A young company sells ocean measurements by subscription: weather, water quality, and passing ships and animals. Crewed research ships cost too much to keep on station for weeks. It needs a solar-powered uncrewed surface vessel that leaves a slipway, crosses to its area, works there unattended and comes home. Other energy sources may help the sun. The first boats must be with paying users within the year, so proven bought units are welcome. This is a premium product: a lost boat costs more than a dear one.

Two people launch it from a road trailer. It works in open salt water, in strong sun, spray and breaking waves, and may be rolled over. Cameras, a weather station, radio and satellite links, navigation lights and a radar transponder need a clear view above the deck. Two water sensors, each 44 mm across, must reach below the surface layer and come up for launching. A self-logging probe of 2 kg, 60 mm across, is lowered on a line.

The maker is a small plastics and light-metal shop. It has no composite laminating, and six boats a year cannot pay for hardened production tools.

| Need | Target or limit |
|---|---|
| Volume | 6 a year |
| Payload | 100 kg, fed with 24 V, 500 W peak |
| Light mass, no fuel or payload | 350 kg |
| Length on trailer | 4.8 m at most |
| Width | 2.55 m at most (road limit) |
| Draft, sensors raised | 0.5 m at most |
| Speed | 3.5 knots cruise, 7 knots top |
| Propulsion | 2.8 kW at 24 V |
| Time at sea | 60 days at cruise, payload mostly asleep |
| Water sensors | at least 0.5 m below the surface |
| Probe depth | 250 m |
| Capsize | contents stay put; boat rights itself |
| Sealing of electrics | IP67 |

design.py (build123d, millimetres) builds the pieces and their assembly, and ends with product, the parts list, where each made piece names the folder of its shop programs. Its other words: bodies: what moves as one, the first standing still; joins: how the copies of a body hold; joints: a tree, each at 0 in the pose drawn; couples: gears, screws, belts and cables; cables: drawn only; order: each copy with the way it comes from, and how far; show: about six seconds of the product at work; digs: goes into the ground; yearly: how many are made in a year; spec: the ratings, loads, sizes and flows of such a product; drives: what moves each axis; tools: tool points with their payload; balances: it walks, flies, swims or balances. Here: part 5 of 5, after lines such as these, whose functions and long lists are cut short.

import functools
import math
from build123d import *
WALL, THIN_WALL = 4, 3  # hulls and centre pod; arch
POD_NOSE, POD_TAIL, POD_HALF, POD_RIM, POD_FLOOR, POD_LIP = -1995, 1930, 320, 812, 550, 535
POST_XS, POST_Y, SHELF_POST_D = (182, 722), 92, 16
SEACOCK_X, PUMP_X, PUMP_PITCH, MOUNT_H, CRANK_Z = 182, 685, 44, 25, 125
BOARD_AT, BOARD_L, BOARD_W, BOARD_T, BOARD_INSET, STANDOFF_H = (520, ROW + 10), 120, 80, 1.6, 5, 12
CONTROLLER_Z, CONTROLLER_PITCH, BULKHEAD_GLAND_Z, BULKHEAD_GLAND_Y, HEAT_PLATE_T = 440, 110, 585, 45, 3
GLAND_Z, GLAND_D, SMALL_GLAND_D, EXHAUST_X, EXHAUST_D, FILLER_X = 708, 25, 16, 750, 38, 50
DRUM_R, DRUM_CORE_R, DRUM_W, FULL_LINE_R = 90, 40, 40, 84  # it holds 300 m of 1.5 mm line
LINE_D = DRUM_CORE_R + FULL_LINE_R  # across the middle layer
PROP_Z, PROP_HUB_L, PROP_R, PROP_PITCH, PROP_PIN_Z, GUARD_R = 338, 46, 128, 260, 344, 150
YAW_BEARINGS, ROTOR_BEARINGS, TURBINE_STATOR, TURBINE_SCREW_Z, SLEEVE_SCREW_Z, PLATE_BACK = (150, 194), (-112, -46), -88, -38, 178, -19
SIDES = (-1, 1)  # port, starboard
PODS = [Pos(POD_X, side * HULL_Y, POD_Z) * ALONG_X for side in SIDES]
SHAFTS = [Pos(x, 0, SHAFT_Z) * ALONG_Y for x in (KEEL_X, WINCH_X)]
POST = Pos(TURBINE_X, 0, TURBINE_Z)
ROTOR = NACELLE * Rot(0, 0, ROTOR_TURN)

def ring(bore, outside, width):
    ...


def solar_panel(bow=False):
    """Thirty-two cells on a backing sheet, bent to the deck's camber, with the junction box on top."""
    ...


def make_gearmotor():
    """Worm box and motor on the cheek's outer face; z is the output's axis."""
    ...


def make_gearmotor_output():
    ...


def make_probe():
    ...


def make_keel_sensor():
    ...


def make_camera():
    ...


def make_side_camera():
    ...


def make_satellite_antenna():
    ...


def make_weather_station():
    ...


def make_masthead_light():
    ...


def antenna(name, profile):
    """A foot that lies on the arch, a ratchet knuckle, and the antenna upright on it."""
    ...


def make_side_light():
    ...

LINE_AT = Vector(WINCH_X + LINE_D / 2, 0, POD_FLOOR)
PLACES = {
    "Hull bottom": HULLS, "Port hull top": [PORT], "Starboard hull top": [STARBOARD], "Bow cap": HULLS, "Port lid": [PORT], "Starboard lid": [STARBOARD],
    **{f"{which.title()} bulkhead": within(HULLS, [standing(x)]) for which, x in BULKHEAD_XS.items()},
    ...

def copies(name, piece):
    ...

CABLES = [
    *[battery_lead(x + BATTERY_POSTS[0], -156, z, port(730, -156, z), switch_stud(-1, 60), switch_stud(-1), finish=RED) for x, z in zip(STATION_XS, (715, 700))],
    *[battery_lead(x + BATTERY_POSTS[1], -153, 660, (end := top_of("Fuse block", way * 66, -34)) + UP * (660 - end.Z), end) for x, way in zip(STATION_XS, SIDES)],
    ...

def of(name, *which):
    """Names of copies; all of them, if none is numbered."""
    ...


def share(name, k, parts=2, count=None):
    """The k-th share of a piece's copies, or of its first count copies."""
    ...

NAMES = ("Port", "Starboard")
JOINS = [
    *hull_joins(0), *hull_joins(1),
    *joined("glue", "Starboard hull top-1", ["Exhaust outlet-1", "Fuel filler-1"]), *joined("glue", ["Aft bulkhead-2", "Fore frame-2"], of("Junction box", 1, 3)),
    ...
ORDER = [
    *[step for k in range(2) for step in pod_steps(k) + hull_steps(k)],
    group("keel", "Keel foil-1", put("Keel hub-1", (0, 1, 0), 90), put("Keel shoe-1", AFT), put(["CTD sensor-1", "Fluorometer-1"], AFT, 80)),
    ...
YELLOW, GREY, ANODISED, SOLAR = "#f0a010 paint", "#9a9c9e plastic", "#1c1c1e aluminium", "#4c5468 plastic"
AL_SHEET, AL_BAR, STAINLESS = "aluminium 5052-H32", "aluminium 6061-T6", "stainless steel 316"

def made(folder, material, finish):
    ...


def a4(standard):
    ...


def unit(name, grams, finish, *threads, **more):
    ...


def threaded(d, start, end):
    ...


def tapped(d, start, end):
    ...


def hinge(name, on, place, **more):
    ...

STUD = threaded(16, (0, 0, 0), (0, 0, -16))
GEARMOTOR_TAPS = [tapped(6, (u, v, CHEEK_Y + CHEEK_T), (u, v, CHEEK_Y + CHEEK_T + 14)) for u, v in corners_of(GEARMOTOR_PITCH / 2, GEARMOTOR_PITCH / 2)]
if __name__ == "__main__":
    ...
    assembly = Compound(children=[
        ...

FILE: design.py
        *copies("Keel motor", make_gearmotor()),  # Keel motor
        *copies("Keel motor output", make_gearmotor_output()),  # Keel motor output
        *copies("Winch motor", make_gearmotor()),  # Winch motor
        *copies("Winch motor output", make_gearmotor_output()),  # Winch motor output
        *copies("CTD sensor", make_keel_sensor()),  # CTD sensor
        *copies("Fluorometer", make_keel_sensor()),  # Fluorometer
        *copies("Winch line", ring(2 * DRUM_CORE_R, 2 * FULL_LINE_R, DRUM_W - 1)),  # Winch line
        *copies("Profiling probe", make_probe()),  # Profiling probe
        *copies("Solar panel", solar_panel()),  # Solar panel
        *copies("Bow solar panel", solar_panel(True)),  # Bow solar panel
        *copies("Camera", make_camera()),  # Camera
        *copies("Side camera", make_side_camera()),  # Side camera
        *copies("Satellite antenna", make_satellite_antenna()),  # Satellite antenna
        *copies("Weather station", make_weather_station()),  # Weather station
        *copies("Masthead light", make_masthead_light()),  # Masthead light
        *copies("Radar transponder", antenna("Radar transponder", [(11, 0), (11, 50), (19, 70), (19, 684), (22, 686), (22, 696)])),  # Radar transponder
        *copies("Whip antenna", antenna("Whip antenna", [(9, 0), (9, 70), (4.5, 110), (3.5, 510)])),  # Whip antenna
        *copies("Stub antenna", antenna("Stub antenna", [(10, 0), (10, 40), (7, 50), (6, 150)])),  # Stub antenna
        *copies("GNSS antenna", antenna("GNSS antenna", [(10, 0), (10, 16), (24, 22), (22, 50), (9, 112)])),  # GNSS antenna
        *copies("Port side light", make_side_light()),  # Port side light
        *copies("Starboard side light", make_side_light()),  # Starboard side light
    ])

product = {
    "name": "Solar-powered uncrewed surface vessel (catamaran boat)",
    "yearly": 6,
    "pieces": {
        "Hull bottom": made("hull_bottom", "ASA", YELLOW),
        "Port hull top": made("port_hull_top", "ASA", YELLOW),
        "Starboard hull top": made("starboard_hull_top", "ASA", YELLOW),
        "Bow cap": made("bow_cap", "rubber EPDM", "black rubber"),
        "Port lid": made("port_lid", "ASA", YELLOW),
        "Starboard lid": made("starboard_lid", "ASA", YELLOW),
        "Fore bulkhead": made("fore_bulkhead", "ASA", GREY),
        "Mid bulkhead": made("mid_bulkhead", "ASA", GREY),
        "Aft bulkhead": made("aft_bulkhead", "ASA", GREY),
        "Fore floor": made("fore_floor", "ASA", GREY),
        "Aft floor": made("aft_floor", "ASA", GREY),
        "Fore knee": made("fore_knee", "ASA", GREY),
        "Aft knee": made("aft_knee", "ASA", GREY),
        "Heat plate": made("heat_plate", AL_SHEET, ANODISED),
        "Coaming ring": made("coaming_ring", "ASA", YELLOW),
        "Lid gasket": made("lid_gasket", "foam", "black rubber"),
        "Hatch": made("hatch", "ASA", "black plastic"),
        "Hatch gasket": made("hatch_gasket", "foam", "black rubber"),
        "Tray": made("tray", AL_SHEET, "aluminium"),
        "Shelf post": made("shelf_post", AL_BAR, "aluminium"),
        "Shelf": made("shelf", AL_SHEET, "aluminium"),
        "Supervisor board": made("supervisor_board", "FR4", "green"),
        "Pod housing": made("pod_housing", AL_BAR, ANODISED),
        "Pod tail cap": made("pod_tail_cap", AL_BAR, ANODISED),
        "Propeller shaft": made("propeller_shaft", STAINLESS, "stainless steel"),
        "Propeller guard": made("propeller_guard", "PA12", "black plastic"),
        "Port propeller": made("port_propeller", "PA12", "black plastic"),
        "Starboard propeller": made("starboard_propeller", "PA12", "black plastic"),
        "Pod strut": made("pod_strut", "aluminium 6063-T6", ANODISED),
        "Strut gasket": made("strut_gasket", "rubber EPDM", "black rubber"),
        "Pod backing": made("pod_backing", AL_SHEET, "aluminium"),
        "Cross tube": made("cross_tube", AL_BAR, ANODISED),
        "Clamp saddle": made("clamp_saddle", AL_SHEET, ANODISED),
        "Clamp cap": made("clamp_cap", AL_SHEET, ANODISED),
        "Clamp backing": made("clamp_backing", AL_SHEET, "aluminium"),
        "Tube plug": made("tube_plug", AL_BAR, ANODISED),
        "Lifting lug": made("lifting_lug", STAINLESS, "stainless steel"),
        "Tube bumper": made("tube_bumper", "acetal (POM)", "black plastic"),
        "Bumper disc": made("bumper_disc", STAINLESS, "stainless steel"),
        "Centre pod": made("centre_pod", "ASA", "black plastic"),
        "Fore frame": made("fore_frame", "ASA", "black plastic"),
        "Mid frame": made("mid_frame", "ASA", "black plastic"),
        "Aft frame": made("aft_frame", "ASA", "black plastic"),
        "Tail frame": made("tail_frame", "ASA", "black plastic"),
        "Deck beam": made("deck_beam", "ASA", "black plastic"),
        "Deck bearer": made("deck_bearer", "ASA", "black plastic"),
        "Fore deck": made("fore_deck", "ASA", YELLOW),
        "Mid deck": made("mid_deck", "ASA", YELLOW),
        "Aft deck": made("aft_deck", "ASA", YELLOW),
        "Deck cleat": made("deck_cleat", AL_BAR, "aluminium"),
        "Aft deck cleat": made("aft_deck_cleat", AL_BAR, "aluminium"),
        "Deck stay": made("deck_stay", STAINLESS, "stainless steel"),
        "Shaft cheek": made("shaft_cheek", AL_SHEET, ANODISED),
        "Shaft bush": made("shaft_bush", "acetal (POM)", "white plastic"),
        "Drive shaft": made("drive_shaft", STAINLESS, "stainless steel"),
        "Keel rail": made("keel_rail", AL_SHEET, ANODISED),
        "Stop bar": made("stop_bar", AL_BAR, ANODISED),
        "Keel hub": made("keel_hub", AL_BAR, ANODISED),
        "Keel foil": made("keel_foil", "aluminium 6063-T6", ANODISED),
        "Keel shoe": made("keel_shoe", "PA12", "black plastic"),
        "Winch drum": made("winch_drum", "acetal (POM)", "black plastic"),
        "Port arch leg": made("port_arch_leg", "PVC", YELLOW),
        "Starboard arch leg": made("starboard_arch_leg", "PVC", YELLOW),
        "Front hoop": made("front_hoop", "PVC", YELLOW),
        "Port rear hoop": made("port_rear_hoop", "PVC", YELLOW),
        "Starboard rear hoop": made("starboard_rear_hoop", "PVC", YELLOW),
        "Port liner": made("port_liner", AL_SHEET, "#8d8f92 paint"),
        "Starboard liner": made("starboard_liner", AL_SHEET, "#8d8f92 paint"),
        "Crown cap": made("crown_cap", "PA12", YELLOW),
        "Crown lid": made("crown_lid", AL_SHEET, YELLOW),
        "Crown gasket": made("crown_gasket", "foam", "black rubber"),
        "Foot plate": made("foot_plate", AL_SHEET, "aluminium"),
        "Band half": made("band_half", "PA12", "black plastic"),
        "Post pad": made("post_pad", "PA12", YELLOW),
        "Post plate": made("post_plate", AL_SHEET, YELLOW),
        "Post flange": made("post_flange", AL_BAR, YELLOW),
        "Turbine post": made("turbine_post", AL_BAR, YELLOW),
        "Yaw spindle": made("yaw_spindle", STAINLESS, "stainless steel"),
        "Yaw spacer": made("yaw_spacer", STAINLESS, "stainless steel"),
        "Yaw sleeve": made("yaw_sleeve", AL_BAR, ANODISED),
        "Nacelle": made("nacelle", "PA12", "white paint"),
        "Stator housing": made("stator_housing", AL_BAR, "white paint"),
        "Bearing plate": made("bearing_plate", AL_BAR, ANODISED),
        "Rotor shaft": made("rotor_shaft", STAINLESS, "stainless steel"),
        "Rotor hub": made("rotor_hub", AL_BAR, "white paint"),
        "Rotor spider": made("rotor_spider", AL_SHEET, "white paint"),
        "Rotor blade": made("rotor_blade", AL_SHEET, "black paint"),
        "Tail vane": made("tail_vane", AL_SHEET, "white paint"),
        "Tray cleat": made("deck_cleat", AL_BAR, "aluminium"),
        "Tray screw": a4("ISO7380 M4x10"),
        "Floor screw": a4("ISO4762 M6x20"),
        "Waterlock screw": a4("ISO7380 M6x16"),
        "Pad screw": a4("ISO10642 M6x35"),
        "Crown screw": a4("ISO7380 M5x16"),
        "Hatch screw": a4("ISO7380 M5x16"),

        "Panel screw": a4("ISO7380 M4x10"),
        "Deck screw": a4("ISO10642 M4x12"),
        "Stay screw": a4("ISO7380 M5x16"),
        "Antenna screw": a4("ISO7380 M5x12"),
        "Latch screw": a4("ISO7380 M6x16"),
        "Pump screw": a4("ISO7380 M6x12"),
        "Foot screw": a4("ISO4762 M6x16"),
        "Shelf screw": a4("ISO7380 M6x16"),
        "Unit screw": a4("ISO4762 M4x8"),
        "Board screw": a4("ISO4762 M3x8"),
        "Controller screw": a4("ISO7380 M6x20"),
        "Pod screw": a4("ISO7380 M5x20"),
        "Strut bolt": a4("ISO4762 M8x140"),
        "Clamp bolt": a4("ISO4762 M8x35"),
        "Saddle bolt": a4("ISO4762 M8x30"),
        "Bumper bolt": a4("ISO4017 M12x45"),
        "Cleat screw": a4("ISO4762 M6x20"),
        "Rail screw": a4("ISO7380 M6x20"),
        "Stop screw": a4("ISO7380 M6x16"),
        "Stop buffer": unit("EPDM sleeve 16 x 22 x 50", 11, "black rubber", material="rubber EPDM"),
        "Cheek screw": a4("ISO7380 M6x12"),
        "Gearmotor screw": a4("ISO7380 M6x16"),
        "Sole bolt": a4("ISO4762 M8x25"),
        "Band screw": a4("ISO4762 M6x35"),
        "Post bolt": a4("ISO4762 M8x20"),
        "Post screw": a4("ISO7380 M6x12"),
        "Nacelle screw": a4("ISO7380 M5x20"),
        "Neck screw": a4("ISO7380 M5x16"),
        "Spider screw": a4("ISO7380 M6x16"),
        "Blade bolt": a4("ISO7380 M8x25"),
        "Vane screw": a4("ISO4762 M6x40"),
        "Band nut": a4("ISO7040 M6"),
        "Vane nut": a4("ISO7040 M6"),
        "Blade nut": a4("ISO7040 M8"),
        "Propeller nut": a4("ISO7040 M12"),
        "Rotor nut": a4("DIN1587 M12"),
        "Yaw nut": a4("ISO4035 M20x1.5"),
        "Stud nut": a4("ISO4035 M16x1.5"),
        "Shaft washer": a4("ISO7089 M12"),
        "Drive pin": unit("grooved pin ISO 8742 5 x 32, A4", 5, "stainless steel", material=STAINLESS),
        "Rotor pin": unit("grooved pin ISO 8742 6 x 40, A4", 9, "stainless steel", material=STAINLESS),
        "Cross pin": unit("grooved pin ISO 8742 6 x 40, A4", 9, "stainless steel", material=STAINLESS),
        "Clinch nut": a4("CLINCH M6"),
        "Pod bearing outer ring": unit("sealed stainless ball bearing 6004-2RS, 20 x 42 x 12", 35, "steel"),
        "Pod bearing inner ring": unit("sealed stainless ball bearing 6004-2RS, 20 x 42 x 12", 35, "steel"),
        "Rotor bearing outer ring": unit("sealed stainless ball bearing 6004-2RS, 20 x 42 x 12", 35, "steel"),
        "Rotor bearing inner ring": unit("sealed stainless ball bearing 6004-2RS, 20 x 42 x 12", 35, "steel"),
        "Yaw bearing outer ring": unit("sealed stainless ball bearing 6005-2RS, 25 x 47 x 12", 40, "steel"),
        "Yaw bearing inner ring": unit("sealed stainless ball bearing 6005-2RS, 25 x 47 x 12", 40, "steel"),
        "Pod O ring": {"bought": "ORING 99x3", "material": "rubber NBR"},
        "Stator O ring": {"bought": "ORING 123x3", "material": "rubber NBR"},
        "Nacelle O ring": {"bought": "ORING 136x3", "material": "rubber NBR"},
        "Neck O ring": {"bought": "ORING 60x3", "material": "rubber NBR"},
        "Yaw seal": unit("axial lip seal 49 x 62, NBR", 3, "black rubber", material="rubber NBR"),
        "Shaft seal": unit("lip seal 20 x 32 x 7, NBR", 6, "black rubber", material="rubber NBR"),
        "Yaw washer": unit("support washer 20 x 31 x 3, A4", 10, "stainless steel"),
        "Stay pad": unit("EPDM sealing washer 5.3 x 16 x 6", 1, "black rubber", material="rubber EPDM"),
        "Panel rivet nut": unit("closed rivet nut M4, thin head, A4", 2, "stainless steel", tapped(4, (0, 0, 0), (0, 0, -10))),
        "Latch rivet nut": unit("closed rivet nut M6, A4", 4, "stainless steel", tapped(6, (0, 0, 0), (0, 0, -15))),
        "Pad rivet nut": unit("closed rivet nut M6, A4", 4, "stainless steel", tapped(6, (0, 0, 0), (0, 0, -15))),
        "Arch rivet nut": unit("closed rivet nut M8, A4", 7, "stainless steel", tapped(8, (0, 0, 0), (0, 0, -18))),
        "Board standoff": unit("hexagon spacer M3 x 12", 2, "stainless steel", tapped(3, (0, 0, STANDOFF_H), (0, 0, STANDOFF_H - 8)), threaded(3, (0, 0, 0), (0, 0, -5))),
        "Latch": unit("over-centre latch with keeper, 316", 110, "stainless steel"),
        "Latch keeper": unit("over-centre latch with keeper, 316", 22, "stainless steel"),
        "Cable gland": unit("cable gland M25, IP68", 22, "black plastic", threaded(GLAND_D, (0, 0, 0), (0, 0, -12))),
        "Small gland": unit("cable gland M16, IP68", 9, "black plastic", threaded(SMALL_GLAND_D, (0, 0, 0), (0, 0, -12))),
        "Small gland nut": unit("gland lock nut M16, polyamide", 2, "black plastic", tapped(SMALL_GLAND_D, (0, 0, 0), (0, 0, 5))),
        "Breather": unit("membrane vent M16 with O-ring, IP68", 6, "black plastic", threaded(SMALL_GLAND_D, (0, 0, 0), (0, 0, -12))),
        "Breather nut": unit("gland lock nut M16, polyamide", 2, "black plastic", tapped(SMALL_GLAND_D, (0, 0, 0), (0, 0, 5))),
        "Arch socket": unit("keyed bulkhead socket, 2 x 40 A with signal and coaxial contacts, IP68", 90, "black plastic", threaded(40, (0, 0, -4), (0, 0, -30))),
        "Arch plug": unit("keyed cable plug, 2 x 40 A with signal and coaxial contacts, IP68", 80, "black plastic", tapped(40, (0, 0, -12), (0, 0, -30))),
        "Intake coupling": unit("bulkhead quick coupling for 24 mm hose, polyamide", 40, "black plastic"),
        "Lead grommet": unit("sealing grommet 7 x 4, EPDM", 1, "black rubber", material="rubber EPDM"),
        "Post grommet": unit("sealing grommet 12 x 8, EPDM", 1, "black rubber", material="rubber EPDM"),
        "Shelf grommet": unit("cable bush 24 mm, polyamide", 2, "black plastic"),
        "Backing grommet": unit("cable bush 20 mm, polyamide", 2, "black plastic"),
        "Controller washer": unit("large washer ISO 7093 M6, A4", 3, "stainless steel"),
        "Cleat washer": unit("large washer ISO 7093 M6, A4", 3, "stainless steel"),
        "Floor washer": unit("large washer ISO 7093 M6, A4", 3, "stainless steel"),
        "Cheek washer": unit("large washer ISO 7093 M6, A4", 3, "stainless steel"),
        "Hatch rivet nut": unit("closed rivet nut M5, A4", 2, "stainless steel", tapped(5, (0, 0, 0), (0, 0, -12))),
        "Antenna rivet nut": unit("closed rivet nut M5, A4", 2, "stainless steel", tapped(5, (0, 0, 0), (0, 0, -12))),
        "Crown rivet nut": unit("closed rivet nut M5, A4", 2, "stainless steel", tapped(5, (0, 0, 0), (0, 0, -12))),
        "Stay rivet nut": unit("closed rivet nut M5, A4", 2, "stainless steel", tapped(5, (0, 0, 0), (0, 0, -12))),
        "Gland nut": unit("gland lock nut M25, polyamide", 4, "black plastic", tapped(GLAND_D, (0, 0, 0), (0, 0, 6))),
        "Fairlead": unit("through-deck fairlead M25, 6 mm eye, 316", 75, "stainless steel", threaded(GLAND_D, (0, 0, 0), (0, 0, -14))),
        "Exhaust outlet": unit("exhaust skin fitting 30 mm with flap, 316", 160, "stainless steel"),
        "Waterlock": unit("wet exhaust waterlock 1.5 l with drain plug", 450, "black plastic", *[tapped(6, (0, side * POST_Y, 0), (0, side * POST_Y, 16)) for side in SIDES]),
        "Fuel filler": unit("flush diesel filler 38 mm with sealed cap, 316", 170, "stainless steel"),
        "Air intake": unit("air intake 30 mm with rollover valve", 70, "black plastic"),
        "Seacock": unit("seawater inlet M25 with strainer and valve", 180, "black plastic", threaded(GLAND_D, (0, 0, 0), (0, 0, 50))),
        "Depth sounder": unit("depth sounder, through-hull, 24 V 1 W", 300, "black plastic", threaded(GLAND_D, (0, 0, 0), (0, 0, 50))),
        "Bilge pump": unit("bilge pump 24 V 30 W with leak sensor and non-return valve", 450, "#c8c8c8 plastic", *[tapped(6, (u * PUMP_PITCH / 2, 0, 0), (u * PUMP_PITCH / 2, 0, -12)) for u in SIDES]),
        "Battery": unit("lithium-ion battery 25.6 V 86 Ah with protection, thermistor and fuse", 21000, "#27476e plastic"),
        "Fuel tank": unit("diesel tank 25 l with filter and rollover vent", 3200, "#d8d4c4 plastic", material="HDPE"),
        "Engine mount": unit("anti-vibration mount 36 x 25, M6", 60, "black rubber", threaded(6, (0, 0, 0), (0, 0, -9)), tapped(6, (0, 0, MOUNT_H), (0, 0, MOUNT_H - 10))),
        "Generator": unit("marine diesel generator 28 V 2.5 kW, 2600 rpm, electric start, seawater cooled", 38000, "#b0b4b8 paint"),
        "Generator crank": unit("marine diesel generator 28 V 2.5 kW, 2600 rpm, electric start, seawater cooled", 12000, "steel"),
        "Solar charger": unit("tracking solar charger, 150 V in, 24 V 20 A out", 600, "#1f6fb5 paint"),
        "Turbine regulator": unit("wind turbine regulator 24 V 35 A with short-circuit brake, released by a 24 V input", 750, "#3a3d40 paint"),
        "Computer": unit("fanless autopilot computer 24 V 15 W with tilt sensor", 1100, "#3a3d40 paint"),
        "Fuse block": unit("fused distribution block 24 V 200 A with shunt, a live row, a switched row and signal terminals", 900, "black plastic"),
        "Contactor": unit("drive contactor 24 V 250 A, coil 4 W", 430, "black plastic"),
        "Radio": unit("IP radio, satellite modem and AIS, 24 V 12 W", 650, "#c8c8c8 paint"),
        "Motor controller": unit("brushless motor controller 24 V 100 A, CAN", 950, "aluminium", *[tapped(6, (u * CONTROLLER_PITCH / 2, 0, 0), (u * CONTROLLER_PITCH / 2, 0, 12)) for u in SIDES]),
        "Junction box": unit("sealed junction box with keyed plugs, IP68", 180, GREY),
        "Heading sensor": unit("three-axis magnetic heading sensor 24 V 0.5 W, potted", 60, "black plastic"),
        "Stop button": unit("emergency stop button 22 mm, 24 V 2 A, IP67", 70, "#c81e1e plastic", threaded(22, (0, 0, 0), (0, 0, -16))),
        "Stop button nut": unit("lock nut M22, polyamide", 3, "black plastic", tapped(22, (0, 0, 0), (0, 0, 6))),
        "Battery switch": unit("battery isolator switch 24 V 250 A with key and sealed neck, IP67", 220, "#c81e1e plastic", threaded(22, (0, 0, -WALL), (0, 0, 12))),
        "Battery switch nut": unit("lock nut M22, polyamide", 3, "black plastic", tapped(22, (0, 0, 0), (0, 0, 6))),
        "Pod stator": unit("frameless brushless motor 104 x 70, 24 V 1.4 kW, 11 N m, with Hall sensors", 2700, "copper"),
        "Pod rotor": unit("frameless brushless motor 104 x 70, 24 V 1.4 kW, 11 N m, with Hall sensors", 1400, "steel"),
        "Anode": unit("zinc shaft anode M12 with locking insert", 140, "zinc", tapped(12, (0, 0, 0), (0, 0, 20))),
        "Turbine stator": unit("frameless permanent-magnet generator 128 x 30, 24 V 720 W", 1700, "copper"),
        "Turbine magnet rotor": unit("frameless permanent-magnet generator 128 x 30, 24 V 720 W", 1100, "steel"),
        "Rectifier": unit("three-phase bridge rectifier 50 A", 30, "black plastic"),
        "Slip ring": unit("slip ring 2 x 30 A", 60, "black plastic"),
        "Slip ring core": unit("slip ring 2 x 30 A", 25, "brass"),
        "Keel motor": unit("sealed worm gear motor, brushless, 24 V 60 W with encoder, driver and 0.4 N m brake, 750:1, 60 N m, IP68", 2600, "#5a5f66 paint", *GEARMOTOR_TAPS),
        "Keel motor output": unit("sealed worm gear motor, brushless, 24 V 60 W with encoder, driver and 0.4 N m brake, 750:1, 60 N m, IP68", 450, "stainless steel"),
        "Winch motor": unit("sealed worm gear motor, brushless, 24 V 60 W with encoder, driver and 0.4 N m brake, 100:1, 10 N m, IP68", 2600, "#5a5f66 paint", *GEARMOTOR_TAPS),
        "Winch motor output": unit("sealed worm gear motor, brushless, 24 V 60 W with encoder, driver and 0.4 N m brake, 100:1, 10 N m, IP68", 450, "stainless steel"),
        "CTD sensor": unit("conductivity, temperature and depth sensor, 24 V 0.5 W", 260, "white plastic"),
        "Fluorometer": unit("fluorometer, 24 V 0.5 W", 240, "black plastic"),
        "Winch line": unit("braided polyethylene line 1.5 mm, 300 m", 450, "#e8e8e0 plastic"),
        "Profiling probe": unit("self-logging profiling probe", 2000, "stainless steel"),
        "Solar panel": unit("solar panel 18 V 100 W, 1109 x 546, semi-flexible", 1500, SOLAR),
        "Bow solar panel": unit("solar panel 18 V 100 W, 1109 x 546, semi-flexible, laid across", 1500, SOLAR),
        "Camera": unit("marine camera 24 V 2 W", 160, "black plastic", STUD),
        "Side camera": unit("marine dome camera 24 V 2 W", 120, "black plastic", STUD),
        "Satellite antenna": unit("satellite patch antenna", 170, "black plastic", STUD),
        "Weather station": unit("ultrasonic weather station on its stalk, 24 V 1 W", 520, "#dcdcdc plastic", STUD),
        "Masthead light": unit("all-round white LED light 24 V 2 W", 130, "#55585c plastic", STUD),
        "Radar transponder": unit("active radar transponder 24 V 4 W on a ratchet foot", 620, "white plastic"),
        "Whip antenna": unit("VHF whip antenna on a ratchet foot", 210, "#b8b8b8 plastic"),
        "Stub antenna": unit("radio stub antenna on a ratchet foot", 140, "black plastic"),
        "GNSS antenna": unit("GNSS antenna on a ratchet foot", 190, "#77797c plastic"),
        "Port side light": unit("red LED side light 24 V 1 W", 70, "#a01010 plastic"),
        "Starboard side light": unit("green LED side light 24 V 1 W", 70, "#108040 plastic"),
    },
    "bodies": {
        "frame": ["Hull bottom-1"],
        **{f"{NAMES[k].lower()} propeller": [f"{NAMES[k]} propeller-1", *share("Pod bearing inner ring", k), *[f"{name}-{k + 1}" for name in ("Propeller shaft", "Pod rotor", "Rotor pin", "Drive pin", "Shaft washer", "Propeller nut", "Anode")]] for k in range(2)},
        "nacelle": ["Shaft seal-5", *[c for name in ("Nacelle", "Yaw sleeve", "Yaw bearing outer ring", "Slip ring", "Stator housing", "Bearing plate", "Stator O ring", "Nacelle O ring", "Neck O ring", "Yaw seal", "Turbine stator", "Rectifier", "Rotor bearing outer ring", "Nacelle screw", "Neck screw", "Tail vane", "Vane screw", "Vane nut") for c in of(name)]],
        "turbine rotor": ["Cross pin-5", "Rotor pin-3", "Shaft washer-3", *[c for name in ("Rotor shaft", "Turbine magnet rotor", "Rotor bearing inner ring", "Rotor hub", "Rotor spider", "Spider screw", "Rotor nut", "Rotor blade", "Blade bolt", "Blade nut") for c in of(name)]],
        "keel": ["Keel foil-1", "Keel hub-1", "Keel shoe-1", "CTD sensor-1", "Fluorometer-1", "Drive shaft-1", "Keel motor output-1", *of("Cross pin", 1, 2)],
        "winch": ["Winch drum-1", "Winch line-1", "Drive shaft-2", "Winch motor output-1", *of("Cross pin", 3, 4)],
        "probe": ["Profiling probe-1"],
        "generator crank": ["Generator crank-1"],
    },
    "joins": JOINS,
    "joints": [
        hinge("port propeller", "frame", PODS[0] * Pos(0, 0, PROP_Z)), hinge("starboard propeller", "frame", PODS[1] * Pos(0, 0, PROP_Z)),
        {**hinge("nacelle", "frame", POST * Pos(0, 0, SLEEVE_SCREW_Z), holds_by="load"), "name": "turbine yaw"},
        hinge("turbine rotor", "nacelle", ROTOR * Pos(0, 0, TURBINE_STATOR), holds_by="load"),
        # The keel is lowered only up to the cruising speed of 3.5 knots.
        hinge("keel", "frame", SHAFTS[0], range=[0, 90]), hinge("winch", "frame", SHAFTS[1]),
        {"name": "probe", "type": "cord", "on": "frame", "moves": "probe", "at": list(LINE_AT), "axis": [0, 0, -1], "range": [0, 300000]},
        hinge("generator crank", "frame", PLACES["Generator crank"][0], holds_by="load"),
    ],
    "couples": [{"follows": "probe", "drive": "winch", "ratio": round(math.pi * LINE_D / 360, 3), "drum": "Winch drum-1"}],  # the ratio is that of the middle layer
    "drives": [
        *[{"joint": f"{NAMES[k].lower()} propeller", "by": [f"Pod stator-{k + 1}", f"Pod rotor-{k + 1}"], "rated": 11, "peak": 20, "speed": 7200} for k in range(2)],
        # Each gearmotor's brake is on its motor shaft, ahead of the worm.
        {"joint": "keel", "by": ["Keel motor-1", "Keel motor output-1"], "rated": 60, "peak": 90, "speed": 24, "brake": True},
        {"joint": "winch", "by": ["Winch motor-1", "Winch motor output-1"], "rated": 10, "peak": 20, "speed": 180, "brake": True},
    ],
    "tools": [{"on": "Centre pod-1", "at": [-570, 0, POD_FLOOR + WALL], "payload_kg": 100}],  # the payload lies over the floor of both fore bays, not on one point
    "balances": True,  # it floats; the sealed arch alone is too small to right it after a capsize
    "digs": ["Keel foil-1", "Keel shoe-1", "CTD sensor-1", "Fluorometer-1", "Profiling probe-1"],
    # Rail: one 24 V bus (25.6 V, 172 Ah) at the fuse block, 200 A. Each battery has a red and a black 35 mm2 lead; the red ones meet at the battery switch, and go on as one of 70 mm2. All other cables carry both poles.
    # Sources: fore, mid and aft panel strings (90, 54 and 72 V, 5.6 A) by their chargers; turbine (30 A; 3 x 2.5 mm2, then 2 x 4 mm2) by rectifier, slip ring and regulator; generator (90 A) by the crossing cable.
    # The contactor feeds the fuse block's switched row, and with it all four drives and the regulator's release input: with that row dead, the turbine is braked.
    # Pods: an 80 A slow fuse and 2 x 16 mm2 to each controller (58 A, 100 A peak), then three phases and Hall wires down the strut; CAN comes from the supervisor board.
    # Keel and winch: 3 A each on a 7.5 A fuse, with encoder and CAN pairs in the same cable; a lead from the computer meets these at the fuse block's signal terminals. The keel sensors and the sounder go to the computer.
    # Payload: 21 A on a 25 A fuse of the live row, to the junction box in the centre pod.
    # Supervisor board, 4 A: switches the contactor coil, the lights and both bilge pumps, and reads the leak sensors.
    # Stop button: its contact, reached through the control cable and the starboard junction box, carries the coil current, so it drops the drives and brakes the turbine without the controller.
    # Crown: one multicore and coaxial cable from the radio up the port leg to the junction box, which feeds antennas, cameras, weather station, heading sensor and lights (1 A); their data go on from the radio to the computer.
    "cables": CABLES,
    "order": ORDER,
    "show": [
        {"move": {"port propeller": 720, "starboard propeller": -720, "turbine rotor": 360, "turbine yaw": 40, "generator crank": 720}, "seconds": 2, "steady": True},
        {"move": {"port propeller": 1440, "starboard propeller": -1440, "turbine rotor": 720, "turbine yaw": -50, "keel": 90, "winch": 220, "generator crank": 1440}, "seconds": 3},
        {"move": {"port propeller": 720, "starboard propeller": -2160, "turbine rotor": 1080, "turbine yaw": 0, "keel": 0, "winch": 0, "generator crank": 2160}, "seconds": 3},
    ],
    "spec": {"grams": 350000, "size": [4250, 2440, None], "volts": 24, "watts": 2800, "ip": 67, "use": "outdoor, wet, salt water"},
}
